**Kick-off: electric centrifugal water pump for 2 in and 1-1/2 in pipework**

Our irrigation and building-services dealers need a single-stage centrifugal pump with its electric motor, ready to bolt down. It replaces worn sets on existing plinths and also goes into new booster and circulation plant. Plan on 1,500 a year.

**Duty**
- At least 24 m³/h at 36 m head, clean water at 5 to 60 °C, flooded suction.
- It runs unattended for a whole season, day and night.
- Grit and debris up to 6 mm must pass through.
- System pressure reaches 8 bar. Every pump is tested at 12 bar.

**Supply**
- Three-phase, 60 Hz, 230 or 460 V. Starters and cables on site suit 7.5 hp, so the duty must not need more than that at the shaft. Wiring follows the NEC.

**Site**
- Sheds and open pump houses: dust, splashing water, air up to 40 °C.
- The plinths have four 3/8 in bolts at 190.5 mm across and 139.7 mm along. They stand 50 mm above the floor and end 100 mm ahead of the front bolts.
- The inlet is 2 NPT, horizontal, 114.3 mm above the plinth. The outlet is 1-1/2 NPT, pointing straight up, on the same centre line.
- At most 600 mm long and 340 mm wide overall.
- At most 80 kg, because fitters bring a small chain hoist.

**Service**
- Dealers must be able to replace a failed motor with a standard one from any motor stockist.
- Running surfaces that wear must be replaceable in a repair shop without scrapping the pump's housing.

**Cost**
- Factory cost of the complete set, motor included: 900 dollars or less.

Materials, processes, suppliers and layout are open. Please come back with a design, a making and assembly plan, and a verdict on each point above, including any that you miss.

## Design

Sizes are in mm. Places along the shaft count from the motor's face, forwards positive.

**1. What the duty turns into**

I size for 27 m³/h at 41 m, to leave a margin. The water then takes 0.0075 × 1000 × 9.81 × 41 = 3.0 kW. At an assumed 60% efficiency the shaft needs 5.0 kW, so the 7.5 hp (5.6 kW) motor fits. Its torque is 5600 / 366 = 15.3 N m.

Pressure is the larger load. I design the housing for 10 bar. At the 12 bar test, water pushes the housing apart with 1.2 × π/4 × 175² = 28.9 kN.

**2. Speed: the width decides**

A four-pole motor at 1,750 rpm would be quieter. Even for 36 m it needs an impeller of about 305, which leaves 17 a side for waterway and walls within 340. At 3,500 rpm an impeller of 162 has a rim speed of 29.7 m/s. With a head coefficient of 0.55 that gives 0.55 × 29.7² / 9.81 = 49 m at a shut valve.

**3. One shaft, no coupling: the length decides**

The alternative is a pump with its own bearings, coupled to a foot-mounted motor. My motor reaches 343 behind its face, and adapter and casing take 192 ahead of it. That leaves 65 of the 600 for a coupling and two more bearings, which is too little. So the impeller sits on the motor's shaft.

The face, feet and shaft follow NEMA 184JM, the standard for such motors: a 114.3 spigot, four 3/8-16 holes on a 149.2 circle, and a shaft 108 long. Any stockist's 184JM motor then fits the pump end.

**4. An impeller that barely pushes**

The closed impeller has six backward-curved vanes and is 8 wide at the rim, so 6 mm debris passes. Equal skirts of 73.5 run in equal rings front and back. Six 7 mm holes join the rear chamber to the eye. Their 231 mm² is over four times the rear ring's gap of about 51 mm², so the chamber stays near suction pressure and the impeller itself adds little thrust. System pressure on the sleeve's section still pushes the shaft back with 0.8 × 792 = 630 N, which the front bearing takes.

Bronze would resist corrosion better. Grey iron wins on the cost target, and bronze goes only where parts may rub. The 4.76 square key carries 15.3 / 0.0111 = 1,380 N, or about 28 MPa on the hub.

**5. A spiral that ends on the centre line**

The waterway grows from a tongue 7.5 outside the impeller to a throat sized for about 11 m/s. The neck then widens and bends back over the shaft, because the outlet must stand there. The spiral hangs about 5 below the feet, ahead of the plinth's end.

**6. Closing the housing against 12 bar**

Eight M8 studs hold the casing to the adapter, at 28.9 / 8 = 3.6 kN each, or 99 MPa on 36.6 mm², where even the softest studs (class 4.6) yield at 240. The nuts' torque, for a preload above 3.6 kN, is still to be set. A 175 spigot centres it. The O-ring round the spigot has 2.4 for its 3 mm cord, a squeeze of 20%. Two tapped holes take jacking screws, because a rusted spigot won't pull out by hand.

**7. Keeping water out of the motor**

Soft packing is cheaper, but it drips and wants adjusting, which doesn't suit an unattended season. I use a standard bellows seal for a 1-1/4 in shaft. It runs on a stainless sleeve, so seal wear never reaches the shaft. The impeller's hub clamps the sleeve against a shoulder.

Anything that weeps past meets a rubber slinger and leaves through the adapter's open sides. Between flange and back plate these are 33 wide, and a hand could reach the turning sleeve there. So a guard of perforated stainless sheet is screwed over each side. Its 5 mm holes, and gaps of at most 7 along its edges, let the water out but keep fingers from the slinger, some 50 further in.

**8. Wear surfaces**

One phosphor bronze ring serves both casing and adapter. It is 84.09 across in an 84 seat, so it holds by its press fit alone. It leaves the skirt about 0.44 of play. A shoulder covers each ring's back, so a repair shop bores a worn ring out and presses in a new one.

**9. A shaft that carries the impeller on its end**

Against a shut valve I expect a sideways push of 0.36 × 0.48 MPa × 162 × 16 = 450 N at the impeller, 123 ahead of the front bearing's middle. The highest plain bending stress is at the 25.4 step: 450 × 89 / 1,609 = 25 MPa. The bearing's circlip groove has 450 × 115 / 2,297 = 23 MPa; five times that, for its sharp corners, is 113, under the 200 or so that 420 steel endures.

The front bearing, a 6206, is locked lengthwise. The rear one, a 6205, slides under a wave spring, so the shaft can grow with heat. The shaft is 420 stainless, as it works beside a seal.

**10. Cooling a closed motor**

A vented motor is lighter but would breathe dust and splashes. This one is closed and must shed about 700 W (6,300 in, 5,600 out) through its frame. Four banks of nine fins run lengthwise, and a fan under a steel cover blows along them. The fan's blades are straight and radial, so it works in either direction.

**11. Wiring**

The terminal box has 368 cm³ inside, against the 365 that the NEC asks for spliced leads of this motor. It bolts on a square pattern and turns by quarters, so the conduit can come from any side.

**How the pieces are made at 1,500 a year**

- *Casing, adapter, impeller, frame, shields, terminal box and lid:* sand cast in grey iron. The volume pays for patterns and core boxes, not for metal dies. The shapes have draft, and stock where they are machined. Where seats that must share an axis can be reached from one side, they are cut in one holding.
- *Shaft:* turned from one bar, with all seats ground between the same centres.
- *Wear rings, sleeve, impeller washer:* turned from tube or bar.
- *Fan:* moulded in polypropylene. *Fan cover:* deep drawn from 1.2 sheet.
- *Bearing retainer, rating plate:* laser cut. *Guards:* laser cut from 1.2 stainless sheet, then rolled. *Gaskets, slinger:* die cut from nitrile sheet.

**Bought**

Wound stator, cage rotor, bearings, seal, O-rings, keys, circlips, wave spring, fan clamp, wire nuts, earth terminals, eyebolt (150 kg), plugs and fasteners. Buying the motor complete is a real alternative that I have not costed. The JM face keeps it open.

**Order of assembly**

1. Shrink the stator into the frame and lock it with its set screw.
2. Shrink the rotor onto the shaft. Add retainer, bearings, circlip and front shield.
3. Slide this into the frame. Bolt on the front shield, then the rear shield with its wave spring.
4. Fit fan, clamp, circlip and cover, then terminal box, splices, lid, plate and eyebolt.
5. Slide on the sleeve with its O-ring and slinger.
6. Press ring and seal seat into the adapter, add its O-ring and screw it to the motor. Screw a guard over each open side.
7. Fit seal head, key, impeller, washer and screw.
8. Press the other ring into the casing, add the studs, fit the casing and tighten the nuts crosswise.
9. Fit the plugs, turn the shaft by hand and test at 12 bar.

**Check against the brief**

- *24 m³/h at 36 m:* to be tested; sized for 27 at 41.
- *7.5 hp at duty:* to be tested; about 5.0 kW expected.
- *6 mm debris:* met; the narrowest way through is about 7.5.
- *8 bar, tested at 12:* to be tested. I estimate 90 MPa at the tongue's root at 10 bar, so 108 at 12, where the iron breaks at about 250.
- *Length, width, mass:* met, at 535 of 600, 302 of 340 and 72 of 80 kg.
- *Plinth and pipes:* met; the feet are drilled at 190.5 × 139.7 and the inlet is 114.3 up. The casing starts 48 beyond the plinth's end, and the volute uses 5 of the 50 below the feet.
- *Supply:* met; nine leads give both voltages.
- *NEC:* to be tested by an inspector; the box's 368 cm³ meets the 365 asked for as drawn, but a casting half a millimetre narrower inside falls short, so the box must be made deeper.
- *Standard replacement motor:* met, by the 184JM sizes.
- *Replaceable wear surfaces:* met, by rings and sleeve.
- *Unattended season:* missed, because nothing yet stops the pump when the water behind a shut valve boils or when its supply fails. Seal life is also to be tested.
- *Water to 60 °C, air to 40 °C, dust and splashes:* to be tested, for seal life and winding temperature.
- *900 dollars:* not costed; every piece and the labour must be priced before release. Iron for the impeller, one ring for two places and bought electrical cores serve it.

**Weak spots**

- The chamber round the impeller's rim is about 20 wide for an outlet of 8, since both shrouds and their gaps must fit in it. That costs some efficiency.
- With the discharge wide open the pump may take 6.0 kW, which relies on a motor service factor of 1.15. The stator's order doesn't ask for that yet and must, as must any replacement motor's.
- Against a shut valve a few pumps may brush a bronze ring. The shaft's bend, the bearings' play and the tolerances must still be added up against the gap of 0.22, and the rings bored wider if they exceed it. The trapped water also heats up, and with nobody there it can boil and scald someone or burst the housing. Before release the casing must therefore get a temperature switch that cuts the starter's coil circuit and keeps it off until reset by hand. Still to be worked out are a type that stands splashes, its place and boss on the casing, and the way its leads take to the starter; its setting, above 60 °C, has to be found by test. The model doesn't have this switch yet.
- The pump can't prime itself or run dry. If its supply fails with nobody there, the seal is ruined, so the starter also needs a low-pressure switch at the inlet, which isn't in the model yet.

design.py (build123d, millimetres) builds the pieces and their assembly, and ends with product, the parts list, where each made piece names the folder of its shop programs. Its other words: bodies: what moves as one, the first standing still; joins: how the copies of a body hold; joints: a tree, each at 0 in the pose drawn; flexible: thin and springy; cables: drawn only; order: each copy with the way it comes from, and how far; show: about six seconds of the product at work; stands: false if it is held, hung or bolted down; mounted: what a wall, door or bench holds; yearly: how many are made in a year; spec: the ratings, loads, sizes and flows of such a product; tolerances: datums, sizes and fits that matter, by piece. Part 1 of 2:

FILE: design.py
"""Close-coupled end-suction centrifugal pump, 2 x 1-1/2 NPT, with its 5.6 kW (7.5 hp) NEMA 184JM motor.

The motor is totally enclosed: its heat goes through the finned frame, which the fan blows over.
It is sold without a cord: the fitter splices its leads, through a conduit, to a starter with fuses and an overload relay,
and puts the winding's thermostats in the starter's coil circuit. Pieces round the shaft are drawn with Z along it and Y up.
"""
from math import atan, cos, degrees, radians, sin, sqrt, tan

from build123d import *


INCH = 25.4
STANDING = (Align.CENTER, Align.CENTER, Align.MIN)
HANGING = (Align.CENTER, Align.CENTER, Align.MAX)
EDGE, LEAD, STOCK = 0.5, 1.5, 2.5  # broken edges, 30 degree lead-ins for rubber, stock on castings
LEAD_RISE = LEAD * tan(radians(30))
SCREW_D, SCREW_PITCH, SCREW_AF, SCREW_HEAD = 3 / 8 * INCH, INCH / 16, 9 / 16 * INCH, 6  # 3/8-16 UNC
THREADS = {4: (0.7, 3.3), 5: (0.8, 4.2), 8: (1.25, 6.8), 10: (1.5, 8.5), SCREW_D: (SCREW_PITCH, 8)}  # pitch, tap drill
CLEARANCE = {4: 4.5, 5: 5.5, 8: 9, SCREW_D: 10.5}
TAP_RUNOUT = 3  # pitches drilled beyond a blind thread

# NEMA 184JM feet, face and shaft; places along the shaft count from the motor's face
SHAFT_HEIGHT, FACE_R = 4.5 * INCH, 83.5
AXIS_Z = SHAFT_HEIGHT + 5  # the volute hangs so far below the feet, which are bolted to a plinth
FOOT_HOLE_D, FOOT_HOLES_ACROSS, FOOT_HOLES_ALONG, FOOT_HOLES_AT = 10.4, 7.5 * INCH, 5.5 * INCH, -6.25 * INCH
PILOT_D, PILOT_PLAY, PILOT_H, FACE_BOLT_CIRCLE = 4.5 * INCH, 0.06, 3.5, 5.875 * INCH
PILOT_BAND = [-0.015, 0.04]  # inside the standard's 4.497 to 4.500 in
COLLAR_D, SLEEVE_SEAT_D, HUB_BORE, SHAFT_PLAY = 29.4, INCH, 7 / 8 * INCH, 0.013  # seats of 1.0000 and 0.8745 in, ground to h6
SLEEVE_BORE = SLEEVE_SEAT_D + SHAFT_PLAY  # H7; the standard fixes the seat, so the play is in the bore
COLLAR_END, SLEEVE_SEAT_END, SHAFT_END = 16, 73, 108
KEY, KEY_L, KEY_AT, KEY_FLOOR, KEYWAY_TOP = 3 / 16 * INCH, 28, 91, 8.5, 13.4  # ANSI B17.1 square key
ADAPTER_SCREW_L, IMPELLER_SCREW_L, FACE_TAP_L, SHAFT_TAP_L = INCH, 7 / 8 * INCH, 17, 21

# Motor frame
FRAME_R, FRAME_FRONT, FRAME_L = 94, -65, 178
FRAME_MID, FRAME_BACK = FRAME_FRONT - FRAME_L / 2, FRAME_FRONT - FRAME_L
FINS, FIN_PITCH, FIN_T, FIN_ROOT_T, FIN_H, FIN_R, FIN_RAMP = 9, 12, 3.6, 5, 20, 108.5, 26
RIB_W, RIB_R, BOLT_CIRCLE_R, BOLT_D = 24, 106, 97, 8
FRONT_BOLT_L, REAR_BOLT_L, BOLT_IN, BOLT_TAP_L = 25, 35, 14, 16.5
FOOT_IN, FOOT_OUT, FOOT_T, FOOT_WEB, FOOT_ROOT, FOOT_L, FOOT_RELIEF = 71, 112, 15.5, 8, -49, 175, 2
GUSSET_PITCH, GUSSET_T = 66, 6
BOX_SEAT, BOX_W = 110, 102
WINDOW, WINDOW_AT = (46, 40, 5), -19  # for the leads
PLATE_L, PLATE_W, PLATE_T, PLATE_CORNER, PLATE_R, PLATE_ANGLE, RIVET_PITCH = 106, 58, 1.2, 3, 111, 135, 72
RIVET_D, RIVET_L, RIVET_HOLE_L, PLATE_HOLE_D = 3, 6, 8, 3.3
EYE_SEAT, EYE_THREAD, EYE_SHANK, EYE_TURN = 111, 10, 18, 25  # JIS B 1168 M10

# Stator, rotor, shaft and bearings
CORE_D, CORE_L, CORE_FRONT, CORE_GRIP, FRONT_BORE = 175, 112, -76, 0.1, 171
STATOR_SCREW, STATOR_SCREW_AT = (10, 12), 35  # locks the core against its starting torque
ROTOR_D, AIR_GAP, ROTOR_BORE, ROTOR_GRIP, WINDING_R, WINDING_L = 97, 0.5, 39, 0.06, 76, 34
ROTOR_KEY, ROTOR_KEY_AT, ROTOR_KEY_FLOOR, ROTOR_KEYWAY_TOP = (12, 8, 45), -107, 14.5, 22.8  # DIN 6885 A
FRONT_BEARING, REAR_BEARING = (30, 62, 16), (25, 52, 15)  # 6206 and 6205
BEARING_GRIP, BEARING_PLAY = 0.012, 0.02  # tight on m5 seats, sliding in the shields
FRONT_SEAT_R, REAR_SEAT_R = ((bearing[1] + BEARING_PLAY) / 2 for bearing in (FRONT_BEARING, REAR_BEARING))
FRONT_BEARING_AT, REAR_BEARING_AT, WAVE_H = -26, -251, 2.5  # the shaft's shoulders; the wave spring as fitted
FRONT_BEARING_END = FRONT_BEARING_AT + FRONT_BEARING[2]
BEARING_CLIP, FAN_CLIP, CLIP_PLAY = (28.6, 1.5), (19, 1.2), 0.1  # DIN 471 30 and 20: groove and thickness
BAR_D, TAIL_END, CENTRE_D, TAIL_CENTRE_D = 40, -326, 11, 5
REAR_COLLAR_D, REAR_COLLAR_L = 32, 10  # behind the rear bearing's inner ring

# End shields and bearing retainer
SHIELD_R, SHIELD_SHOULDER, SHIELD_NECK, LUG_R, LUG_L = 92.5, -27, -11, 10.5, 15
BOLT_BORE, BOLT_SEAT_D = 10, 15  # in the front lugs, ISO 273 coarse and DIN 974-1: the spigot alone centres the shield
SHIELD_SPIGOT_L, SHIELD_IN_R, SHAFT_HOLE_FRONT, SHAFT_HOLE_REAR = 6, 80.5, 30.5, 24.5
SHIELD_PLAY = 0.02  # H7/j6 in the frame: with the bearings' play the rotor is 4% of its air gap off centre
SHOULDER, SHOULDER_RELIEF = 3.5, 4  # behind a bearing's outer ring
RETAINER_D, RETAINER_BORE, RETAINER_T, RETAINER_CIRCLE_R, RETAINER_SCREW = 94, 54, 6, 39, (5, 35)
REAR_LUG_L, REAR_LUG_W, REAR_DOME_R, REAR_HUB_R, REAR_END = REAR_BOLT_L - BOLT_IN, 38, 87.5, 33, 34
REAR_HUB_AT, REAR_SEAT_FLOOR = FRAME_BACK - REAR_BEARING_AT - 1, FRAME_BACK - REAR_BEARING_AT + REAR_BEARING[2] + WAVE_H

# Fan and its cover; places on the cover count from its rim
FAN_AT, FAN_D, FAN_W, FAN_T, FAN_BLADES = -290, 170, 30, 2.5, 7
FAN_HUB_T, FAN_HUB_L, FAN_SEAT_D, FAN_FLAT, FAN_GRIP = 2.8, 32, 20, 8.5, 0.08  # tight on round and flat
FAN_SLIT, FAN_SLIT_AT, CLAMP, CLAMP_AT = 2, 12, (25, 12, 0.8), 19  # a spring band keeps the slit hub shut, hot or cold
FAN_CLIP_AT = FAN_AT - FAN_HUB_L - CLIP_PLAY
COVER_AT, COVER_R, COVER_RIM_R, COVER_BACK_R, COVER_T = -246.5, 104, 107, 84, 1.2
COVER_STEP, COVER_SHOULDER, COVER_L = 26, 81.5, 96.5
COVER_SCREW, COVER_SCREW_AT, COVER_SCREW_ANGLES = (5, 10), 11, (52, 128, 232, 308)
NOTCH_D, NOTCH_AT = 7, 2  # in the rim, ahead of each screw
GRILLE_HOLE, GRILLE_PITCH, GRILLE_R, COVER_TAP_L, COVER_PLAY = 8, 11, 70, 11, 0.3
REAR_LUG_R = COVER_RIM_R - COVER_T - COVER_PLAY

# The shaft from the fan's end: each diameter and where it starts; circlip grooves: diameter, start and width
SHAFT_STEPS = [(FAN_SEAT_D, TAIL_END), (SHAFT_HOLE_REAR - 0.5, FAN_AT),
               (REAR_BEARING[0] + BEARING_GRIP, REAR_BEARING_AT - REAR_BEARING[2] - 2), (REAR_COLLAR_D, REAR_BEARING_AT),
               (ROTOR_BORE + ROTOR_GRIP, REAR_BEARING_AT + REAR_COLLAR_L), (BAR_D, CORE_FRONT), (FRONT_BEARING[0] + BEARING_GRIP, FRONT_BEARING_AT),
               (COLLAR_D, PILOT_H), (SLEEVE_SEAT_D, COLLAR_END), (HUB_BORE - SHAFT_PLAY, SLEEVE_SEAT_END), (0, SHAFT_END)]
BEARING_GROOVE = (BEARING_CLIP[0], FRONT_BEARING_END - CLIP_PLAY, BEARING_CLIP[1] + CLIP_PLAY)
FAN_GROOVE = (FAN_CLIP[0], FAN_CLIP_AT - FAN_CLIP[1], FAN_CLIP[1] + CLIP_PLAY)

# Terminal box
BOX_FOOT_W, BOX_NECK_W, BOX_NECK, NECK_CORNER, BOX_H, BOX_TOP_W, BOX_CORNER = 95, 96, 10, 6, 51.5, 98.5, 2
LID_W, LID_T, LID_POCKET, LID_POCKET_W, LID_POCKET_R, LID_SCREW_PITCH, LID_SCREW = 99, 6, 2, 13.5, 4.5, 84, (4, 12)
PANEL, BADGE, PANEL_DEPTH = (84, 80), (64, 30), 0.8
BOX_FLOOR, BOX_ROOM, BOX_MOUTH, LID_TAP_L = 5, 88, 91, 9  # over 365 cm3 for spliced leads, NEC 430.12(B)
BOX_SCREW, BOX_SCREW_PITCH, BOX_TAP_L, FLOOR_HOLE_D = (5, 16), 60, 11.5, 46  # square round the hole, so the box turns by quarters
POST, POST_CORNER, POST_ROOT = 14, 5, 2.5  # under the lid's screws
WIRE_D, WIRE_HOLE_D, WIRE_PITCH, WIRE_AT, WIRE_ROOT = 3, 2.7, 6, -9, -38  # the stator's leads, which the gasket grips
SPLICES = (2, 1, 2, 1, 2, 1, 1, 1)  # leads in each wire nut for 460 V: 4-7, line 1, 5-8, line 2, 6-9, line 3, the thermostats' two
WIRE_NUT_D, WIRE_NUT_L, WIRE_NUT_SKIRT, WIRE_NUT_PITCH, WIRE_NUT_AT = 13, 23, 8, 15, 26
EARTH_SCREW, TAG_T, TAG_REACH, TAG_H, CUP_WASHER_D = (5, 8), 1, 9, 9, 12
FRAME_EARTH_AT, EARTH_AT, EARTH_PITCH, EARTH_BOSS_D, EARTH_SEAT = 14, -10, 64, 13, 8
CONDUIT_D, CONDUIT_PITCH, CONDUIT_DRILL_D = 26.3, INCH / 14, 24.5  # 3/4 NPSM, a straight pipe thread, toward the fan
CONDUIT_AT, CONDUIT_PAD, CONDUIT_PAD_W = 29, 4, 38
GASKET_T, GASKET_GAP = 1.5, 1.25  # free and squeezed
BOX_AT = BOX_SEAT + GASKET_GAP
LID_AT = BOX_AT + BOX_H + GASKET_GAP

# Shaft sleeve, and type 21 bellows seal for a 1-1/4 in shaft
SLEEVE_D, SLEEVE_L, SLEEVE_LEAD = 1.25 * INCH, 58, 2.5
SLEEVE_GROOVE_D, SLEEVE_GROOVE_W, SLEEVE_GROOVE_AT, SLEEVE_ORING = 28.2, 2.65, 49, (25, 1.8)
SEAT_D, SEAT_L, CUP_T, CUP_SQUEEZE = 1.875 * INCH, 11, 2, 0.4
SEAL_D, SEAL_L = 46, 27  # the head's working length; its spring makes it 35 when free
HUB_AT = COLLAR_END + SLEEVE_L
SEAL_AT = HUB_AT - SEAL_L
SEAT_AT = SEAL_AT - SEAT_L
SLINGER_D, SLINGER_BORE, SLINGER_T, SLINGER_AT = 50, 29.5, 3, 20  # as cut: it is stretched onto the sleeve

# Impeller; places count from the middle of its outlet. At 3500 rpm: 30 m/s at the rim, 27 m3/h at 41 m, 5 kW
VOLUTE_AT = 108
SETBACK = 3  # impeller and waterway lie so far behind the volute's middle, which thickens its front wall
IMPELLER_AT = VOLUTE_AT - SETBACK
IMPELLER_D, VANE_W, SHROUD_T, SHROUD_SLOPE, SIDE_GAP = 162, 8, 4, 8, 2.5
SHROUD_BACK = -VANE_W / 2 - SHROUD_T
EYE_D, EYE_END, SKIRT_D, SKIRT_END = 64, 30, 73.5, -21
HUB_D, HUB_BACK, HUB_FRONT, WEB_BACK = 37, HUB_AT - IMPELLER_AT, SHAFT_END + 1 - IMPELLER_AT, -10
VANES, VANE_T, VANE_LINE = 6, 4.5, ((40, -13), (58, -60), (81, -101))  # radius and angle along a vane
BALANCE_HOLES, BALANCE_D, BALANCE_R = 6, 7, 25.5
WASHER_D, WASHER_BORE, WASHER_T, WASHER_BEVEL = 32, 10, 8, 4  # bridges the bore with its screw at 20 N m
RING_D, RING_BORE, RING_L, RING_GRIP = 84, 74, 12, 0.09  # wear rings, h7 in H7 seats: pressed in, they leave the skirts 0.44 of play

# Adapter
FLANGE_T, PLATE_BACK, JOINT_AT, CASING_R = 13, 46, 59, 104.5
BRIDGE_R, BRIDGE_IN, BRIDGE_W = 77, 61, 62
FLANGE_BORE, RECESS_DEPTH, NUT_SEAT_R = 92, 4.5, 87
SPIGOT_D, SPIGOT_PLAY, SPIGOT_END = 175, 0.05, IMPELLER_AT + SHROUD_BACK - SIDE_GAP
GROOVE_D, GROOVE_W, GROOVE_AT, CASING_ORING = 170.2, 4, JOINT_AT + 2.5, (170, 3)  # the nuts have four threads when the ring enters
NOSE_AT, NOSE_R, NOSE_BORE, CHAMBER_R, DISH_R, DISH_FLOOR = 30, 35, 35, 28, 74, 85  # seal housing
ADAPTER_BORE = [(RING_D / 2 + EDGE, SPIGOT_END), (RING_D / 2, SPIGOT_END - EDGE), (RING_D / 2, SPIGOT_END - RING_L),
                (CHAMBER_R, SPIGOT_END - RING_L), (CHAMBER_R, SEAL_AT), (SEAT_D / 2 + LEAD_RISE, SEAL_AT), (SEAT_D / 2, SEAL_AT - LEAD),
                (SEAT_D / 2, SEAT_AT), (NOSE_BORE / 2, SEAT_AT), (NOSE_BORE / 2, NOSE_AT)]  # ring seat, seal chamber, seal seat
SPOTFACE_D, SPOTFACE_R, SPOTFACE_AT = 50, 90.5, 12
STUDS, STUD_CIRCLE, STUD_D, STUD_L = 8, 192, 8, 35
STUD_IN, STUD_TAP_L = 12, 14.5
GUARD_AT, GUARD_W, GUARD_T, GUARD_END = 31.5, 25, 1.2, 5  # over each open side, clear of the adapter screws' heads
GUARD_SCREW, GUARD_SCREW_ANGLES, GUARD_TAP_L = (5, 8), (78, 282, 102, 258), 10  # two screws a guard; depth from its outside
GUARD_HOLE_D, GUARD_ROWS, GUARD_COLUMNS = 5, (-8, 0, 8), range(-60, 61, 6)

# Casing; places count from the volute's middle. At 10 bar its walls carry 50 MPa, the tongue's root 90; the iron breaks at 250
CASING_BACK = JOINT_AT - VOLUTE_AT
REGISTER_L, RING_FLOOR, SUCTION_D = 18, EYE_END + 1.5 - SETBACK, 66
REGISTER_CUT = SPIGOT_END - JOINT_AT + 1  # bored on past the spigot's end, so that no cast face can foul it
TONGUE_R, TONGUE_ANGLE, TONGUE_NOSE = 88.5, 63, 6.5
THROAT_AT, THROAT_W, THROAT_R, THROAT_ARC = -6, 26, 17, 50
INLET_END, INLET_R, INLET_ROOT, INLET_ROOT_R = 84, 51, 27, 54
OUTLET_END, OUTLET_L, OUTLET_R = 189, 48, 32.5
INLET_THREAD, INLET_BORE, OUTLET_THREAD, OUTLET_BORE = 60.15, 56.6, 48.12, 44.6  # 2 NPT and 1-1/2 NPT: root and crest at the face
NPT_PITCH, NPT_SLOPE, NPT_FLAT, NPT_DEPTH = INCH / 11.5, 1 / 32, 0.084, 1.8  # ASME B1.20.1
NPT_TURNS, NPT_L, NPT_RUNOUT, NPT_CHAMFER = 10, 18, 3, 2
NPT_START, NPT_PHASE = (0.5 - NPT_TURNS) * NPT_PITCH, 180
NPT_ROOT_W = 0.4  # the thread's root is opened to the thinnest disc cutter
PLUG_D, PLUG_PITCH, PLUG_AF, PLUG_OUT = 10.24, INCH / 27, 7 / 16 * INCH, 11  # 1/8 NPT, drawn plain at its gauge diameter
PLUG_IN, PLUG_TAP_L, PLUG_DRILL_D, PLUG_DRILL_L = 6, 11, 8.7, 26  # two turns past hand tight
BOSS_D, BOSS_TOP, GAUGE_BOSS_TOP, GAUGE_BOSS_AT, BOSS_BLENDS = 25, 23.5, 34.5, 156, (2.5, 1, 1.5, 2.5, 2.5)
VOLUTE_PLUGS = ((83, 0), (83, 90), (92, 180), (102, 270))  # radius and angle of vents and drains
PAD_W, PAD_TOP, INLET_PLUG_AT, INLET_PLUG_SEAT, PLUG_SEAT_D = 24, 63, 63, 53, 14
NECK_RIB_T, NECK_RIB = 9, ((-20, 144), (-29, 144), (-35, 136), (-58, 84), (-10, 84))
INLET_RIB_T, INLET_RIB_FOOT, INLET_RIB_END, RIB_BLEND = 8, 73, 44, 4
# Sections of the spiral: angle, inner radius, outer radius, half width
SPIRAL = [(70, 73, 107, 19.5), (100, 73, 107, 20), (130, 73, 107.5, 20), (160, 73, 109, 20.5),
          (190, 73, 111, 20.5), (220, 73, 113.5, 21), (250, 73, 116.5, 21.5), (280, 73, 120, 22),
          (310, 73, 127, 22), (340, 73, 130, 22.5), (360, 73, 131, 23), (380, 73, 130, 24), (400, 73, 129, 25.5)]
SPIRAL_ROOM = [(42, 78, 87, 7.5), (70, 78, 90.5, 7.5), (100, 78, 94, 8), (130, 78, 97, 8.5), (160, 78, 99, 9.5),
               (190, 78, 101, 10.5), (220, 78, 102.5, 11), (250, 78, 105, 11.5), (280, 78, 108, 11.5), (310, 78, 111, 11.5),
               (340, 78, 114, 11.5), (360, 80, 115.5, 11.5), (380, 84, 117, 12), (400, 93, 120, 14)]  # 11 m/s in the throat
# Sections of the neck: x, y, lean, half length, half width
NECK = [(57, 85, 50, 29, 26.5), (34, 100, 47, 30, 27.5), (14, 114, 32, 32, 28.5), (3, 130, 16, 30, 29), (0, 148, 0, 29, 29)]
NECK_ROOM = [(62, 91.5, 52, 11.5, 17), (39, 106, 52, 14, 19), (17, 120, 38, 17.5, 20.5), (4, 135, 17, 20, 21.5),
             (0, 152, 0, 22, 22), (0, 165, 0, 22.5, 22.5)]


def polar(radius, angle):
    return radius * cos(radians(angle)), radius * sin(radians(angle))


def radial(angle, radius, at=0):
    """A place that faces away from the shaft, with its X along the shaft."""
    return Plane((0, 0, at), x_dir=(0, 0, 1), z_dir=polar(1, angle)).offset(radius).location


FLIP = Rot(Y=180)
FACE_HOLES = PolarLocations(FACE_BOLT_CIRCLE / 2, 4, 45).locations
STUD_HOLES = PolarLocations(STUD_CIRCLE / 2, STUDS, 180 / STUDS).locations
JACK_HOLES = PolarLocations(STUD_CIRCLE / 2, 2).locations  # two M8 screws in these push the casing off
GUARD_SCREWS = [radial(angle, BRIDGE_R + GUARD_T, GUARD_AT) for angle in GUARD_SCREW_ANGLES]
FRONT_PLUGS = [Pos(0, GAUGE_BOSS_AT, GAUGE_BOSS_TOP), *(Pos(*polar(*place), BOSS_TOP) for place in VOLUTE_PLUGS)]
INLET_PLUG = Pos(0, INLET_PLUG_SEAT, INLET_PLUG_AT) * Rot(X=-90)
INLET, OUTLET = Pos(0, 0, INLET_END), Pos(0, OUTLET_END, 0) * Rot(X=-90)
BOLT_HOLES = PolarLocations(BOLT_CIRCLE_R, 4, 45).locations
FOOT_HOLES = [radial(270, SHAFT_HEIGHT, FOOT_HOLES_AT - FRAME_MID) * hole
              for hole in GridLocations(FOOT_HOLES_ALONG, FOOT_HOLES_ACROSS, 2, 2)]
RETAINER_HOLES = PolarLocations(RETAINER_CIRCLE_R, 3, 90).locations
BOX_HOLES = GridLocations(BOX_SCREW_PITCH, BOX_SCREW_PITCH, 2, 2).locations
LID_HOLES = GridLocations(LID_SCREW_PITCH, LID_SCREW_PITCH, 2, 2).locations
WIRE_HOLES = [Pos(WIRE_AT, 0) * Rot(Z=90) * hole for hole in GridLocations(WIRE_PITCH, WIRE_PITCH, 4, 3)][:sum(SPLICES)]
WIRE_NUTS = [Pos(Z=WIRE_NUT_AT) * Rot(Z=90) * place for place in GridLocations(WIRE_NUT_PITCH, WIRE_NUT_PITCH, 4, 2)]
FRAME_EARTH = Pos(FRAME_EARTH_AT, -TAG_REACH / 2)
BOX_EARTH, SUPPLY_EARTH = (Pos(EARTH_AT, side * EARTH_PITCH / 2, EARTH_SEAT) * Rot(Z=-90) for side in (1, -1))

RIVET_HOLES = GridLocations(RIVET_PITCH, 0, 2, 1).locations
COVER_HOLES = [radial(angle, COVER_RIM_R, COVER_SCREW_AT) for angle in COVER_SCREW_ANGLES]
LUG_HOLES = [radial(angle, REAR_LUG_R, FRAME_BACK - COVER_AT + COVER_SCREW_AT) for angle in COVER_SCREW_ANGLES]
GRILLE = [cell for cell in GridLocations(GRILLE_PITCH, GRILLE_PITCH, 13, 13) if cell.position.length < GRILLE_R]
CONDUIT = Pos(-BOX_W / 2 - CONDUIT_PAD, 0, CONDUIT_AT) * Rot(Y=-90)
KEY_SEAT, ROTOR_KEY_SEAT = radial(90, KEY_FLOOR, KEY_AT), radial(90, ROTOR_KEY_FLOOR, ROTOR_KEY_AT)


def outline(*corners, on=Plane.XZ):
    """A closed outline, by default a half section (r, z); a third number rounds that corner."""
    with BuildSketch(on) as sketch:
        with BuildLine():
            Polyline([corner[:2] for corner in corners], close=True)
        make_face()
        for u, v, radius in (corner for corner in corners if len(corner) == 3):
            fillet(sketch.vertices().sort_by_distance((u, v, 0))[0], radius)
    return sketch.sketch

def ovals(spiral, neck=(), setback=0):
    """The sections of a duct that runs round the volute and up the neck; it starts so far behind the middle."""
    rows = [(*polar((r0 + r1) / 2, angle), angle, (r1 - r0) / 2, width) for angle, r0, r1, width in spiral]
    sections = []
    for n, (x, y, lean, length, width) in enumerate([*rows, *neck]):
        points = [Vector(-length * u, 0, width * v) for u, v in (polar(1, angle) for angle in range(0, 360, 30))]
        oval = Edge.make_spline(points, periodic=True, parameters=list(range(len(points) + 1)))
        sections.append(Pos(x, y, setback * min(n / len(rows) - 1, 0)) * Rot(Z=lean) * Face(Wire([oval])))
    return sections


def shroud(radius, ahead=0):
    """The point (r, z) on the wet side of the impeller's front shroud, or so far ahead of it."""
    return radius, VANE_W / 2 + ahead + (IMPELLER_D / 2 - radius) * tan(radians(SHROUD_SLOPE))


def tapped_hole(d, depth):
    pitch, drill = THREADS[d]
    Cylinder(drill / 2, depth + TAP_RUNOUT * pitch, align=HANGING, mode=Mode.SUBTRACT)
    Cylinder(d / 2, depth, align=HANGING, mode=Mode.SUBTRACT)


# ---------------------------------------------------------------- pump

def casing_outside():
    with BuildPart() as boss:
        r = BOSS_D / 2
        revolve(outline((0, 0), (r, 0, 1), (r + 0.5, -6, 6), (r + 2, -15), (0, -15)), Axis.Z)
    with BuildPart() as rib:
        for side in (1, -1):
            extrude(outline(*NECK_RIB, on=Plane.XY), side * NECK_RIB_T / 2, taper=12)
    with BuildPart() as body:
        revolve(outline((0, CASING_BACK), (CASING_R, CASING_BACK), (CASING_R + 1, 0), (90, 18.5), (81, 18.5, 25),
                        (INLET_ROOT_R, INLET_ROOT, 6), (INLET_R, INLET_END, 1.5), (0, INLET_END)), Axis.Z)
        for sections in ([(15, PAD_W, 40, PAD_TOP), (INLET_END - 2, PAD_W - 3, 40, INLET_R + 0.5)],  # pad over the inlet
                         [(INLET_ROOT - 9, INLET_RIB_T, -INLET_RIB_FOOT - 3, -40), (INLET_RIB_END, INLET_RIB_T - 2, -51, -40)]):  # rib under it
            for z, width, y0, y1 in sections:
                with BuildSketch(Pos(0, (y0 + y1) / 2, z)):
                    RectangleRounded(width, y1 - y0, 2)
            loft()
            fillet([edge for edge in body.edges(Select.NEW) if edge.center().Z < INLET_RIB_END], RIB_BLEND)
        loft(ovals(SPIRAL[:8]))
        loft(ovals(SPIRAL[7:], NECK))
        revolve(outline((0, OUTLET_END), (OUTLET_R, OUTLET_END, 1.5), (OUTLET_R, OUTLET_END - OUTLET_L, 2),
                        (0, OUTLET_END - OUTLET_L - 12), on=Plane.XY), Axis.Y)
        add(rib.part)
        fillet([edge for edge in body.edges(Select.NEW) if edge.center().length < CASING_R + RIB_BLEND], RIB_BLEND)
        for plug, blend in zip(FRONT_PLUGS, BOSS_BLENDS):
            add(plug * boss.part)
            fillet(body.edges(Select.NEW), blend)
    return body.part


def casing_room():
    """The cored waterway: inlet, impeller chamber, spiral and diffuser, before its seats are bored."""
    register, seat, inlet, outlet = (d / 2 - STOCK for d in (SPIGOT_D, RING_D, INLET_BORE, OUTLET_BORE))
    relief, land, gap = OUTLET_THREAD / 2 + 0.5, OUTLET_END - NPT_L, SHROUD_T + SIDE_GAP - SETBACK
    with BuildPart() as throat:  # it leaves the tongue 10 thick, with a round nose that flares into both walls
        with BuildSketch(Plane.XZ), Locations((TONGUE_R, THROAT_AT)):
            SlotOverall(2 * TONGUE_R, THROAT_W, align=(Align.MAX, Align.CENTER))
        revolve(axis=Axis((TONGUE_R + TONGUE_NOSE, 0, 0), (0, 0, 1)))
        with BuildSketch(Plane.XZ), Locations((TONGUE_R, THROAT_AT)):
            Circle(THROAT_R)
        revolve(axis=-Axis.Z, revolution_arc=THROAT_ARC, mode=Mode.INTERSECT)
    with BuildPart() as room:
        revolve(outline((0, CASING_BACK), (register, CASING_BACK), (register, CASING_BACK + REGISTER_L - STOCK),
                        (TONGUE_R, CASING_BACK + REGISTER_L + 1.5), (*shroud(TONGUE_R, gap), 3), (*shroud(seat + 7, gap), 3),
                        (seat, RING_FLOOR - RING_L + 1), (seat, RING_FLOOR - STOCK, 2.5), (SUCTION_D / 2, RING_FLOOR - STOCK),
                        (SUCTION_D / 2, INLET_END - NPT_L - 3, 3), (inlet, INLET_END - NPT_L), (inlet, INLET_END), (0, INLET_END)), Axis.Z)
        loft(ovals(SPIRAL_ROOM, NECK_ROOM, SETBACK))
        revolve(outline((0, land - 15), (outlet, land - 15), (relief, land - 8), (relief, land - 2), (outlet, land),
                        (outlet, OUTLET_END), (0, OUTLET_END), on=Plane.XY), Axis.Y)
        add(Rot(Z=TONGUE_ANGLE) * throat.part)
    return room.part


def flank_depth(width):
    """How far from its root an NPT groove has this width."""
    return (width - NPT_FLAT) / 2 / tan(radians(30))


def pipe_thread(major):
    """The groove of a female NPT thread whose mouth lies at the origin."""
    root, cone = major / 2 + NPT_START * NPT_SLOPE, atan(NPT_SLOPE)
    half = [(0, NPT_ROOT_W / 2), (flank_depth(NPT_ROOT_W), NPT_ROOT_W / 2), (NPT_DEPTH, NPT_FLAT / 2 + NPT_DEPTH * tan(radians(30)))]
    groove = outline(*((root - depth, NPT_START + side * w) for side in (1, -1) for depth, w in half[::side]))
    helix = Edge.make_helix(NPT_PITCH / cos(cone), NPT_TURNS * NPT_PITCH, root, (0, 0, NPT_START), angle=degrees(cone))
    turns = Wire([helix.trim(k / NPT_TURNS, (k + 1) / NPT_TURNS) for k in range(NPT_TURNS)])
    return Rot(Z=NPT_PHASE) * Solid.sweep(groove.face(), turns, is_frenet=True)


def make_casing():
    with BuildPart() as casing:
        add(casing_outside())
        add(casing_room(), mode=Mode.SUBTRACT)
        with Locations((0, 0, CASING_BACK)):
            Cylinder(SPIGOT_D / 2, REGISTER_CUT, align=STANDING, mode=Mode.SUBTRACT)
            Cone(SPIGOT_D / 2 + LEAD_RISE, SPIGOT_D / 2, LEAD, align=STANDING, mode=Mode.SUBTRACT)
            with Locations(FLIP), Locations(*STUD_HOLES):
                tapped_hole(STUD_D, STUD_TAP_L)
        Cylinder(RING_D / 2, RING_FLOOR, align=STANDING, mode=Mode.SUBTRACT)
        with Locations(INLET_PLUG):
            Cylinder(PLUG_SEAT_D / 2, PLUG_OUT, align=STANDING, mode=Mode.SUBTRACT)
        with Locations(*FRONT_PLUGS, INLET_PLUG):
            Hole(PLUG_DRILL_D / 2, PLUG_DRILL_L)
            Hole(PLUG_D / 2, PLUG_TAP_L)
        for port, major, bore in ((INLET, INLET_THREAD, INLET_BORE), (OUTLET, OUTLET_THREAD, OUTLET_BORE)):
            groove, length = pipe_thread(major), NPT_L + NPT_RUNOUT
            with Locations(port):
                Cone(bore / 2 - length * NPT_SLOPE, bore / 2, length, align=HANGING, mode=Mode.SUBTRACT)
                Cone(bore / 2 - NPT_CHAMFER, bore / 2 + NPT_CHAMFER, 2 * NPT_CHAMFER, align=HANGING, mode=Mode.SUBTRACT)
                add(groove, mode=Mode.SUBTRACT)
    return casing.part


def adapter_body():
    spigot = (SPIGOT_D - SPIGOT_PLAY) / 2
    with BuildPart() as adapter:
        with BuildSketch(Plane.XY.offset(FLANGE_T)) as bridges:  # above and below, with a window each side
            Circle(BRIDGE_R)
            Rectangle(BRIDGE_W, 3 * BRIDGE_R, mode=Mode.INTERSECT)
            Rectangle(2 * BRIDGE_W, 2 * BRIDGE_IN, mode=Mode.SUBTRACT)
            fillet(bridges.vertices(), 3)
        extrude(amount=JOINT_AT - FLANGE_T)
        revolve(outline((FLANGE_BORE / 2, RECESS_DEPTH), (PILOT_D / 2, RECESS_DEPTH), (PILOT_D / 2, EDGE), (PILOT_D / 2 + EDGE, 0),
                        (FACE_R, 0), (FACE_R, FLANGE_T), (FLANGE_BORE / 2, FLANGE_T, 3)), Axis.Z)  # motor flange
        fillet(adapter.edges().filter_by_position(Axis.Z, FLANGE_T, FLANGE_T).filter_by(
            lambda edge: edge.length < 2 * BRIDGE_W and abs(edge.center().Y) > BRIDGE_IN - 1), 3)
        revolve(outline((DISH_R, PLATE_BACK + 1), (NUT_SEAT_R - 1, PLATE_BACK + 1), (NUT_SEAT_R, PLATE_BACK),
                        (CASING_R, PLATE_BACK), (CASING_R, JOINT_AT - EDGE), (CASING_R - EDGE, JOINT_AT), (spigot, JOINT_AT),
                        (spigot, SPIGOT_END - LEAD), (spigot - LEAD_RISE, SPIGOT_END), (0, SPIGOT_END), (0, NOSE_AT),
                        (NOSE_R, NOSE_AT, 3), (NOSE_R + 2, 62, 10), (56, DISH_FLOOR, 6), (DISH_R, DISH_FLOOR, 6)), Axis.Z)  # dished back plate
        foot, *_, head = adapter.edges(Select.NEW).group_by(Axis.Z)
        fillet(foot + head, 2)
    return adapter.part


def make_adapter():
    with BuildPart() as adapter:
        add(adapter_body())
        revolve(outline((0, SPIGOT_END), *ADAPTER_BORE, (0, NOSE_AT)), Axis.Z, mode=Mode.SUBTRACT)
        revolve(outline((GROOVE_D / 2, GROOVE_AT), (CASING_R, GROOVE_AT), (CASING_R, GROOVE_AT + GROOVE_W),
                        (GROOVE_D / 2, GROOVE_AT + GROOVE_W)), Axis.Z, mode=Mode.SUBTRACT)
        with Locations((0, 0, SPOTFACE_AT)), PolarLocations(SPOTFACE_R, 4, 45):
            Cylinder(SPOTFACE_D / 2, SCREW_HEAD, align=STANDING, mode=Mode.SUBTRACT)
        with Locations(*FACE_HOLES):
            Hole(CLEARANCE[SCREW_D] / 2, FLANGE_T)
        with Locations(*STUD_HOLES):
            Hole(CLEARANCE[STUD_D] / 2)
        with Locations(*JACK_HOLES):
            Hole(STUD_D / 2)
        with Locations(*GUARD_SCREWS):
            tapped_hole(GUARD_SCREW[0], GUARD_TAP_L)
    return adapter.part


def make_guard():
    """Nearly half a ring, which lies on the adapter's bridges; the origin is on the shaft, midway along the guard."""
    with BuildPart() as guard:
        with BuildSketch():
            Circle(BRIDGE_R + GUARD_T)
            Circle(BRIDGE_R, mode=Mode.SUBTRACT)
            with Locations((GUARD_END, 0)):
                Rectangle(3 * BRIDGE_R, 3 * BRIDGE_R, align=(Align.MAX, Align.CENTER), mode=Mode.SUBTRACT)
        extrude(amount=GUARD_W / 2, both=True)
        with Locations(*(radial(angle, BRIDGE_R, at) for angle in GUARD_COLUMNS for at in GUARD_ROWS)):
            Cylinder(GUARD_HOLE_D / 2, 4 * GUARD_T, mode=Mode.SUBTRACT)
        with Locations(*(radial(angle, BRIDGE_R) for angle in GUARD_SCREW_ANGLES[:2])):
            Cylinder(CLEARANCE[GUARD_SCREW[0]] / 2, 4 * GUARD_T, mode=Mode.SUBTRACT)
    return guard.part


def waterways():
    """The impeller's eye, and the passages between its vanes."""
    rim = IMPELLER_D / 2 + 2 * STOCK
    with BuildSketch() as vane:
        with BuildLine():
            arc = ThreePointArc(*(polar(*point) for point in VANE_LINE))
        SlotArc(arc, VANE_T)
    with BuildPart() as room:
        revolve(outline((0, HUB_FRONT + STOCK), (WASHER_D / 2 - 1.5, HUB_FRONT + STOCK), (WASHER_D / 2 + 5, -VANE_W / 2, 6),
                        (rim, -VANE_W / 2), shroud(rim), (*shroud(EYE_D / 2), 4), (EYE_D / 2, EYE_END), (0, EYE_END)), Axis.Z)
        with BuildSketch(Plane.XY.offset(SHROUD_BACK)), PolarLocations(0, VANES):
            add(vane.sketch)
        extrude(amount=EYE_END, mode=Mode.SUBTRACT)
        fillet(room.edges(Select.NEW).filter_by(GeomType.LINE, reverse=True), 2)
    return room.part


def make_impeller():
    rim, skirt = IMPELLER_D / 2, SKIRT_D / 2
    with BuildPart() as impeller:
        revolve(outline((0, HUB_BACK), (HUB_D / 2, HUB_BACK), (HUB_D / 2 + 1, WEB_BACK, 3), (EYE_D / 2 - 0.5, WEB_BACK, 3),
                        (EYE_D / 2, SKIRT_END), (skirt - EDGE, SKIRT_END), (skirt, SKIRT_END + EDGE), (skirt, SHROUD_BACK),
                        (rim, SHROUD_BACK), shroud(rim, SHROUD_T), shroud(skirt, SHROUD_T),
                        (skirt, EYE_END - EDGE), (skirt - EDGE, EYE_END), (0, EYE_END)), Axis.Z)
        add(waterways(), mode=Mode.SUBTRACT)
        with Locations((0, 0, HUB_FRONT)):
            Cylinder(HUB_D / 2, 2 * STOCK, align=STANDING, mode=Mode.SUBTRACT)  # the washer's seat
        Hole(HUB_BORE / 2)
        Box(KEY, KEYWAY_TOP, IMPELLER_D, align=(Align.CENTER, Align.MIN, Align.CENTER), mode=Mode.SUBTRACT)
        with PolarLocations(BALANCE_R, BALANCE_HOLES):
            Hole(BALANCE_D / 2)
    return impeller.part


def make_wear_ring():
    with BuildPart() as ring:
        Cylinder((RING_D + RING_GRIP) / 2, RING_L, align=STANDING)
        Hole(RING_BORE / 2)
        chamfer(ring.edges().group_by(Axis.Z)[0], EDGE)
        with Locations((0, 0, RING_L)):  # leads the impeller's skirt in
            Cone(RING_BORE / 2, RING_BORE / 2 + LEAD_RISE, LEAD, align=HANGING, mode=Mode.SUBTRACT)
    return ring.part


def make_shaft_sleeve():
    bore, outer = SLEEVE_BORE / 2, SLEEVE_D / 2
    with BuildPart() as sleeve:
        revolve(outline((bore, EDGE), (bore + EDGE, 0), (outer - EDGE, 0), (outer, EDGE), (outer, SLEEVE_L - SLEEVE_LEAD),
                        (outer - EDGE, SLEEVE_L), (bore + EDGE, SLEEVE_L), (bore, SLEEVE_L - EDGE)), Axis.Z)
        with Locations((0, 0, SLEEVE_GROOVE_AT)):
            Cylinder(SLEEVE_GROOVE_D / 2, SLEEVE_GROOVE_W, align=STANDING, mode=Mode.SUBTRACT)
    return sleeve.part


def make_impeller_washer():
    with BuildPart() as washer:
        Cylinder(WASHER_D / 2, WASHER_T, align=STANDING)
        chamfer(washer.edges().sort_by(Axis.Z)[-1], WASHER_BEVEL)
        Hole(WASHER_BORE / 2)
    return washer.part


def make_slinger():
    with BuildPart() as slinger:
        Cylinder(SLINGER_D / 2, SLINGER_T, align=STANDING)
        Hole(SLINGER_BORE / 2)
    return slinger.part

# ---------------------------------------------------------------- motor

def frame_outside():
    end, sole, top, web = FRAME_L / 2, -SHAFT_HEIGHT, FOOT_T - SHAFT_HEIGHT, FOOT_IN + FOOT_WEB
    fin = outline((FIN_ROOT_T / 2, -FIN_H), (FIN_T / 2, 0, 1.2), (-FIN_T / 2, 0, 1.2), (-FIN_ROOT_T / 2, -FIN_H), on=Plane.XY)
    with BuildSketch() as section:  # four banks of fins
        Circle(FRAME_R)
        offsets = [(n - FINS // 2) * FIN_PITCH for n in range(FINS)]
        with PolarLocations(0, 4), Locations(*((x, sqrt(FIN_R ** 2 - x ** 2)) for x in offsets)):
            add(fin)
        fillet([corner for corner in section.vertices() if Vector(corner).length < FRAME_R + 1], 2)
    with BuildPart() as rib:
        with BuildSketch(Pos(RIB_R, 0)):
            RectangleRounded(RIB_W, RIB_W, 6, align=(Align.MAX, Align.CENTER))
        extrude(amount=end, both=True)
        chamfer([edge for face in rib.faces().filter_by(Axis.Z) for edge in face.edges()], 2)
    with BuildPart() as foot:
        extrude(outline((FOOT_IN, sole), (FOOT_OUT, sole), (FOOT_OUT + 0.5, top, 2), (web, top, 5), (web, FOOT_ROOT),
                        (FOOT_IN - 12, FOOT_ROOT), (FOOT_IN - 1, -80, 20), on=Plane.XY), end, both=True)
        side = [(sole + FOOT_RELIEF, GUSSET_PITCH / 2), (sole, GUSSET_PITCH / 2 + 3), (sole, FOOT_L / 2), (FOOT_ROOT, end - 0.2)]
        extrude(outline(*side, *((y, -z) for y, z in side[::-1]), on=Plane.YZ), 2 * FOOT_OUT, both=True, mode=Mode.INTERSECT)
        for at in (-GUSSET_PITCH / 2, GUSSET_PITCH / 2):
            extrude(outline((web - 2, top - 2), (FOOT_OUT - 1, top - 2), (FRAME_R, FOOT_ROOT), (web - 2, FOOT_ROOT),
                            on=Plane.XY.offset(at)), GUSSET_T / 2, both=True)
    with BuildPart() as frame:
        extrude(section.sketch, end, both=True)
        nose = [(0, end), (FRAME_R + 2.5, end), (FIN_R - 4, end - 2, 6), (FIN_R + 1, end - FIN_RAMP)]
        revolve(outline(*nose, *((r, -z, *rest) for r, z, *rest in nose[::-1])), Axis.Z, mode=Mode.INTERSECT)
        with PolarLocations(0, 4, 45):
            add(rib.part)
        add([foot.part, foot.part.mirror(Plane.YZ)])
        with BuildSketch(radial(180, BOX_SEAT - 36)):  # pad for the terminal box
            RectangleRounded(BOX_W + 2, BOX_NECK_W + 2, NECK_CORNER)
        extrude(amount=36, taper=1.5)
        with Locations(radial(PLATE_ANGLE, PLATE_R)), Locations(*RIVET_HOLES):
            Cone(5.5, 4.5, 8, align=HANGING)
        with Locations(radial(90, EYE_SEAT)):
            Cone(13, 12, 20, align=HANGING)
    return frame.part

def make_motor_frame():
    end, shoulder = FRAME_L / 2, CORE_FRONT - FRAME_MID
    with BuildPart() as frame:
        add(frame_outside())
        revolve(outline((0, -end), (CORE_D / 2 + EDGE, -end), (CORE_D / 2, EDGE - end), (CORE_D / 2, shoulder), (FRONT_BORE / 2, shoulder),
                        (FRONT_BORE / 2, end - EDGE), (FRONT_BORE / 2 + EDGE, end), (0, end)), Axis.Z, mode=Mode.SUBTRACT)
        with BuildSketch(radial(180, 0, WINDOW_AT)):
            RectangleRounded(*WINDOW)
        extrude(amount=BOX_SEAT, mode=Mode.SUBTRACT)
        with Locations(Pos(Z=end), Pos(Z=-end) * FLIP), Locations(*BOLT_HOLES):
            tapped_hole(BOLT_D, BOLT_TAP_L)
        with Locations(radial(180, BOX_SEAT)), Locations(*BOX_HOLES, FRAME_EARTH):
            tapped_hole(BOX_SCREW[0], BOX_TAP_L)
        with Locations(radial(180, BOX_SEAT, STATOR_SCREW_AT)):
            Hole(STATOR_SCREW[0] / 2, BOX_SEAT - CORE_D / 2 + 1)
        with Locations(radial(PLATE_ANGLE, PLATE_R)), Locations(*RIVET_HOLES):
            Hole(RIVET_D / 2, RIVET_HOLE_L)
        with Locations(radial(90, EYE_SEAT)):
            Hole(EYE_THREAD / 2, EYE_SEAT - CORE_D / 2 + 1)
        with Locations(*FOOT_HOLES):
            Hole(FOOT_HOLE_D / 2, FOOT_T + 1)
    return frame.part


def front_shield_body():
    """Solid at its hub; the origin lies on the motor's face."""
    spigot, tip, pilot = (FRONT_BORE - SHIELD_PLAY) / 2, FRAME_FRONT - SHIELD_SPIGOT_L, (PILOT_D - PILOT_PLAY) / 2
    with BuildPart() as shield:
        with BuildSketch(Plane.XY.offset(FRAME_FRONT)), PolarLocations(BOLT_CIRCLE_R - 2.5, 4, 45):  # lugs
            SlotCenterToCenter(5, 2 * LUG_R)
        extrude(amount=LUG_L, taper=1.5)
        fillet(shield.edges().group_by(Axis.Z)[-1], 2)
        revolve(outline((0, PILOT_H), (pilot - EDGE, PILOT_H), (pilot, PILOT_H - EDGE), (pilot, 0), (FACE_R, 0),
                        (FACE_R + 0.5, SHIELD_NECK, 4), (SHIELD_R - 0.5, SHIELD_SHOULDER, 8), (SHIELD_R + 0.5, FRAME_FRONT),
                        (spigot, FRAME_FRONT), (spigot, tip + EDGE), (spigot - EDGE, tip), (SHIELD_IN_R, tip),
                        (SHIELD_IN_R - 1.5, SHIELD_SHOULDER, 10), (70, FRONT_BEARING_END, 5), (RETAINER_D / 2 + 1, FRONT_BEARING_END, 4),
                        (RETAINER_D / 2, FRONT_BEARING_AT), (0, FRONT_BEARING_AT)), Axis.Z)
        fillet(shield.edges(Select.NEW).filter_by_position(Axis.Z, FRAME_FRONT + 1, 0), 2)
        with Locations((0, 0, -5)), Locations(*FACE_HOLES):  # bosses behind the face
            Cone(9, 8, 23, align=HANGING)
        with BuildSketch(Pos(0, FACE_R - 1.5, SHIELD_SHOULDER)):  # flat pad on top
            RectangleRounded(20, 11, 2)
        extrude(amount=-SHIELD_SHOULDER - EDGE, taper=1.5)
    return shield.part


def make_front_shield():
    with BuildPart() as shield:
        add(front_shield_body())
        Hole(SHAFT_HOLE_FRONT / 2)
        with Locations((0, 0, FRONT_BEARING_AT)):
            Cylinder(FRONT_SEAT_R, FRONT_BEARING[2], align=STANDING, mode=Mode.SUBTRACT)
            Cylinder(FRONT_SEAT_R - SHOULDER, FRONT_BEARING[2] + SHOULDER_RELIEF, align=STANDING, mode=Mode.SUBTRACT)
        with Locations(*FACE_HOLES):
            tapped_hole(SCREW_D, FACE_TAP_L)
        with Locations(*BOLT_HOLES):
            CounterBoreHole(BOLT_BORE / 2, BOLT_SEAT_D / 2, BOLT_IN - FRONT_BOLT_L - FRAME_FRONT)
        with Locations(*RETAINER_HOLES):
            Hole(CLEARANCE[RETAINER_SCREW[0]] / 2)
    return shield.part


def rear_shield_body():
    """Solid at its hub; the origin lies on the frame's end, and Z points away from it."""
    spigot, hub = (CORE_D - SHIELD_PLAY) / 2, REAR_HUB_R
    with BuildPart() as shield:
        with BuildSketch(), PolarLocations(REAR_LUG_R + 3, 4, 45):  # lugs
            RectangleRounded(27, REAR_LUG_W, 3, align=(Align.MAX, Align.CENTER))
        extrude(amount=REAR_LUG_L + STOCK, taper=1.5)
        revolve(outline((0, REAR_END), (hub, REAR_END, 4), (hub + 2, 26, 4), (REAR_DOME_R - 1.5, 26, 8), (REAR_DOME_R, 7, 3), (SHIELD_R, 7, 2),
                        (SHIELD_R + 0.5, 0), (spigot, 0), (spigot, EDGE - SHIELD_SPIGOT_L), (spigot - EDGE, -SHIELD_SPIGOT_L),
                        (SHIELD_IN_R, -SHIELD_SPIGOT_L), (SHIELD_IN_R - 1.5, 19, 5), (hub + 1, 19, 4), (hub, REAR_HUB_AT), (0, REAR_HUB_AT)), Axis.Z)
    return shield.part


def make_rear_shield():
    with BuildPart() as shield:
        add(rear_shield_body())
        Hole(SHAFT_HOLE_REAR / 2)
        Cylinder(REAR_SEAT_R, REAR_SEAT_FLOOR, align=STANDING, mode=Mode.SUBTRACT)
        revolve(outline((0, -REAR_END), (REAR_LUG_R, -REAR_END), (REAR_LUG_R, REAR_LUG_L), (REAR_DOME_R, REAR_LUG_L), (REAR_DOME_R, REAR_END),
                        (0, REAR_END)), Axis.Z, mode=Mode.INTERSECT)  # the lugs are turned to seat the fan cover and the bolts
        with Locations(*BOLT_HOLES):
            Hole(CLEARANCE[BOLT_D] / 2)
        with Locations(*LUG_HOLES):
            tapped_hole(COVER_SCREW[0], COVER_TAP_L)
    return shield.part


def shaft_profile():
    """Points (r, z) along a stepped shaft: each shoulder has a lead-in, and a small step is a plain cone."""
    points, last = [], 0
    for d, z in SHAFT_STEPS:
        low, high, side = min(d / 2, last), max(d / 2, last), 1 if d / 2 > last else -1
        shoulder = [(high - EDGE, z)] if high - low > 2 * EDGE else []
        points += [(low, z), *shoulder, (high, z + side * 2 * EDGE)][::side]
        last = d / 2
    return points


def make_shaft():
    with BuildPart() as shaft:
        revolve(outline(*shaft_profile()), Axis.Z)
        for d, z, width in (BEARING_GROOVE, FAN_GROOVE):
            revolve(outline((d / 2, z), (BAR_D, z), (BAR_D, z + width), (d / 2, z + width)), Axis.Z, mode=Mode.SUBTRACT)
        with Locations((0, 0, SHAFT_END)):
            tapped_hole(SCREW_D, SHAFT_TAP_L)
        for end, d in ((Pos(Z=SHAFT_END), CENTRE_D), (Pos(Z=TAIL_END) * FLIP, TAIL_CENTRE_D)):  # all seats are ground between these centres
            with Locations(end):
                Cone(0, d / 2, d / 2 / tan(radians(30)), align=HANGING, mode=Mode.SUBTRACT)
        for seat, width, length in ((KEY_SEAT, KEY, KEY_L), (ROTOR_KEY_SEAT, ROTOR_KEY[0], ROTOR_KEY[2])):
            with BuildSketch(seat):
                SlotOverall(length, width)
            extrude(amount=width, mode=Mode.SUBTRACT)
        with Locations((0, FAN_FLAT, TAIL_END)):  # the flat that drives the fan
            Box(BAR_D, BAR_D, FAN_AT - TAIL_END, align=(Align.CENTER, Align.MIN, Align.MIN), mode=Mode.SUBTRACT)
    return shaft.part


def make_bearing_retainer():
    with BuildPart() as retainer:
        Cylinder(RETAINER_D / 2, RETAINER_T, align=STANDING)
        Hole(RETAINER_BORE / 2)
        with Locations(*RETAINER_HOLES):
            Hole(RETAINER_SCREW[0] / 2)
    return retainer.part


def fan_seat(wall):
    """An outline so far outside the shaft's flatted section."""
    with BuildSketch() as seat:
        Circle(FAN_SEAT_D / 2 + wall)
        with Locations((0, FAN_FLAT + wall)):
            Rectangle(FAN_D, FAN_D, align=(Align.CENTER, Align.MIN), mode=Mode.SUBTRACT)
    return seat.sketch


def make_fan():
    with BuildPart() as fan:
        Cylinder(FAN_D / 2, FAN_T, align=STANDING)
        with BuildSketch(), PolarLocations(FAN_D / 4, FAN_BLADES, 90):
            Rectangle(FAN_D / 2 - 2, FAN_T)
        extrude(amount=FAN_W, taper=0.75)
        with Locations((0, 0, FAN_SLIT_AT)):  # room for the clamp and its pliers
            Cone(CLAMP[0], CLAMP[0] + 8, FAN_W, align=STANDING, mode=Mode.SUBTRACT)
        with BuildSketch():
            Circle(FAN_SEAT_D / 2 + FAN_HUB_T)
        extrude(amount=FAN_HUB_L, taper=0.75)
        fillet(fan.faces().filter_by(Axis.Z).sort_by(Axis.Z)[1].inner_wires()[0].edges(), 0.8)
        for side in (1, -1):  # the bore is tightest just short of the slits
            extrude(Pos(Z=FAN_SLIT_AT) * fan_seat(-FAN_GRIP / 2), side * FAN_HUB_L, taper=-0.55, mode=Mode.SUBTRACT)
        with BuildSketch(Plane.XY.offset(FAN_SLIT_AT + 1)), PolarLocations(FAN_SEAT_D / 2, 4, 45):
            Rectangle(3 * FAN_HUB_T, FAN_SLIT)
        extrude(amount=FAN_HUB_L, taper=-0.75, mode=Mode.SUBTRACT)
        Cylinder(FAN_SEAT_D / 2 + EDGE, EDGE, align=STANDING, mode=Mode.SUBTRACT)  # clears the shoulder's radius
    return fan.part


def cover_form(inset, rim=0):
    """The solid that the fan cover's outside encloses, or a skin so far within it."""
    slant = 0.4 * inset
    with BuildPart() as form:
        revolve(outline((0, rim), (COVER_RIM_R - inset, rim), (COVER_RIM_R - inset, COVER_STEP - slant, 4 - inset),
                        (COVER_R - inset, COVER_STEP + 3 - slant, 3 + inset), (COVER_R - inset, COVER_SHOULDER - slant, 8 - inset),
                        (COVER_BACK_R - slant, COVER_L - inset, 8 - inset), (0, COVER_L - inset)), Axis.Z)
    return form.part


def make_fan_cover():
    with BuildPart() as cover:
        add(cover_form(0))
        add(cover_form(COVER_T), mode=Mode.SUBTRACT)
        with BuildSketch(), Locations(*GRILLE):
            Rectangle(GRILLE_HOLE, GRILLE_HOLE)
        extrude(amount=COVER_L, mode=Mode.SUBTRACT)
        with Locations(*COVER_HOLES):
            Hole(CLEARANCE[COVER_SCREW[0]] / 2, 2 * COVER_T)
        with BuildSketch(Plane.XZ), Locations(*((hole.position.X, NOTCH_AT) for hole in COVER_HOLES[:2])):
            Circle(NOTCH_D / 2)
        extrude(amount=COVER_RIM_R, both=True, mode=Mode.SUBTRACT)
    return cover.part


def box_opening(width):
    """The corners of the terminal box's inside, which goes round a post under each lid screw."""
    wall, post = width / 2, (LID_W + width - BOX_ROOM) / 2 - POST
    corner = [(wall, post, POST_ROOT), (post, post, POST_CORNER), (post, wall, POST_ROOT)]
    return [(x * u - y * v, x * v + y * u, radius) for u, v in ((1, 0), (0, 1), (-1, 0), (0, -1)) for x, y, radius in corner]


def box_body():
    with BuildPart() as box:
        for levels, corner in (([(0, BOX_FOOT_W), (BOX_NECK, BOX_NECK_W)], NECK_CORNER),
                               ([(BOX_NECK, BOX_W), (BOX_H, BOX_TOP_W)], BOX_CORNER)):
            for z, width in levels:
                with BuildSketch(Plane.XY.offset(z)):
                    RectangleRounded(width, width, corner)
            loft()
        with BuildSketch(Pos(-BOX_W / 2, 0, BOX_NECK)):  # pad that gives the conduit five threads
            RectangleRounded(2 * CONDUIT_PAD, CONDUIT_PAD_W, 1.5)
        extrude(amount=CONDUIT_PAD_W, taper=1.5)
        fillet([edge for edge in box.edges(Select.NEW) if edge.center().Z > BOX_NECK + 1], 2)
        loft([outline(*box_opening(BOX_ROOM), on=Plane.XY.offset(BOX_FLOOR)),
              outline(*box_opening(BOX_MOUTH), on=Plane.XY.offset(BOX_H))], mode=Mode.SUBTRACT)
        floor, ledge = box.faces().filter_by(Axis.Z).sort_by(Axis.Z)[1:3]
        fillet(floor.edges() + ledge.inner_wires()[0].edges(), 2)
        with Locations(BOX_EARTH, SUPPLY_EARTH):  # bosses that lift the earth lugs clear of the floor
            Cone(EARTH_BOSS_D / 2 + EDGE, EARTH_BOSS_D / 2, EARTH_SEAT - BOX_FLOOR, align=HANGING)
        fillet(box.edges(Select.LAST).filter_by(GeomType.CIRCLE).group_by(Axis.Z)[0], 2)
    return box.part
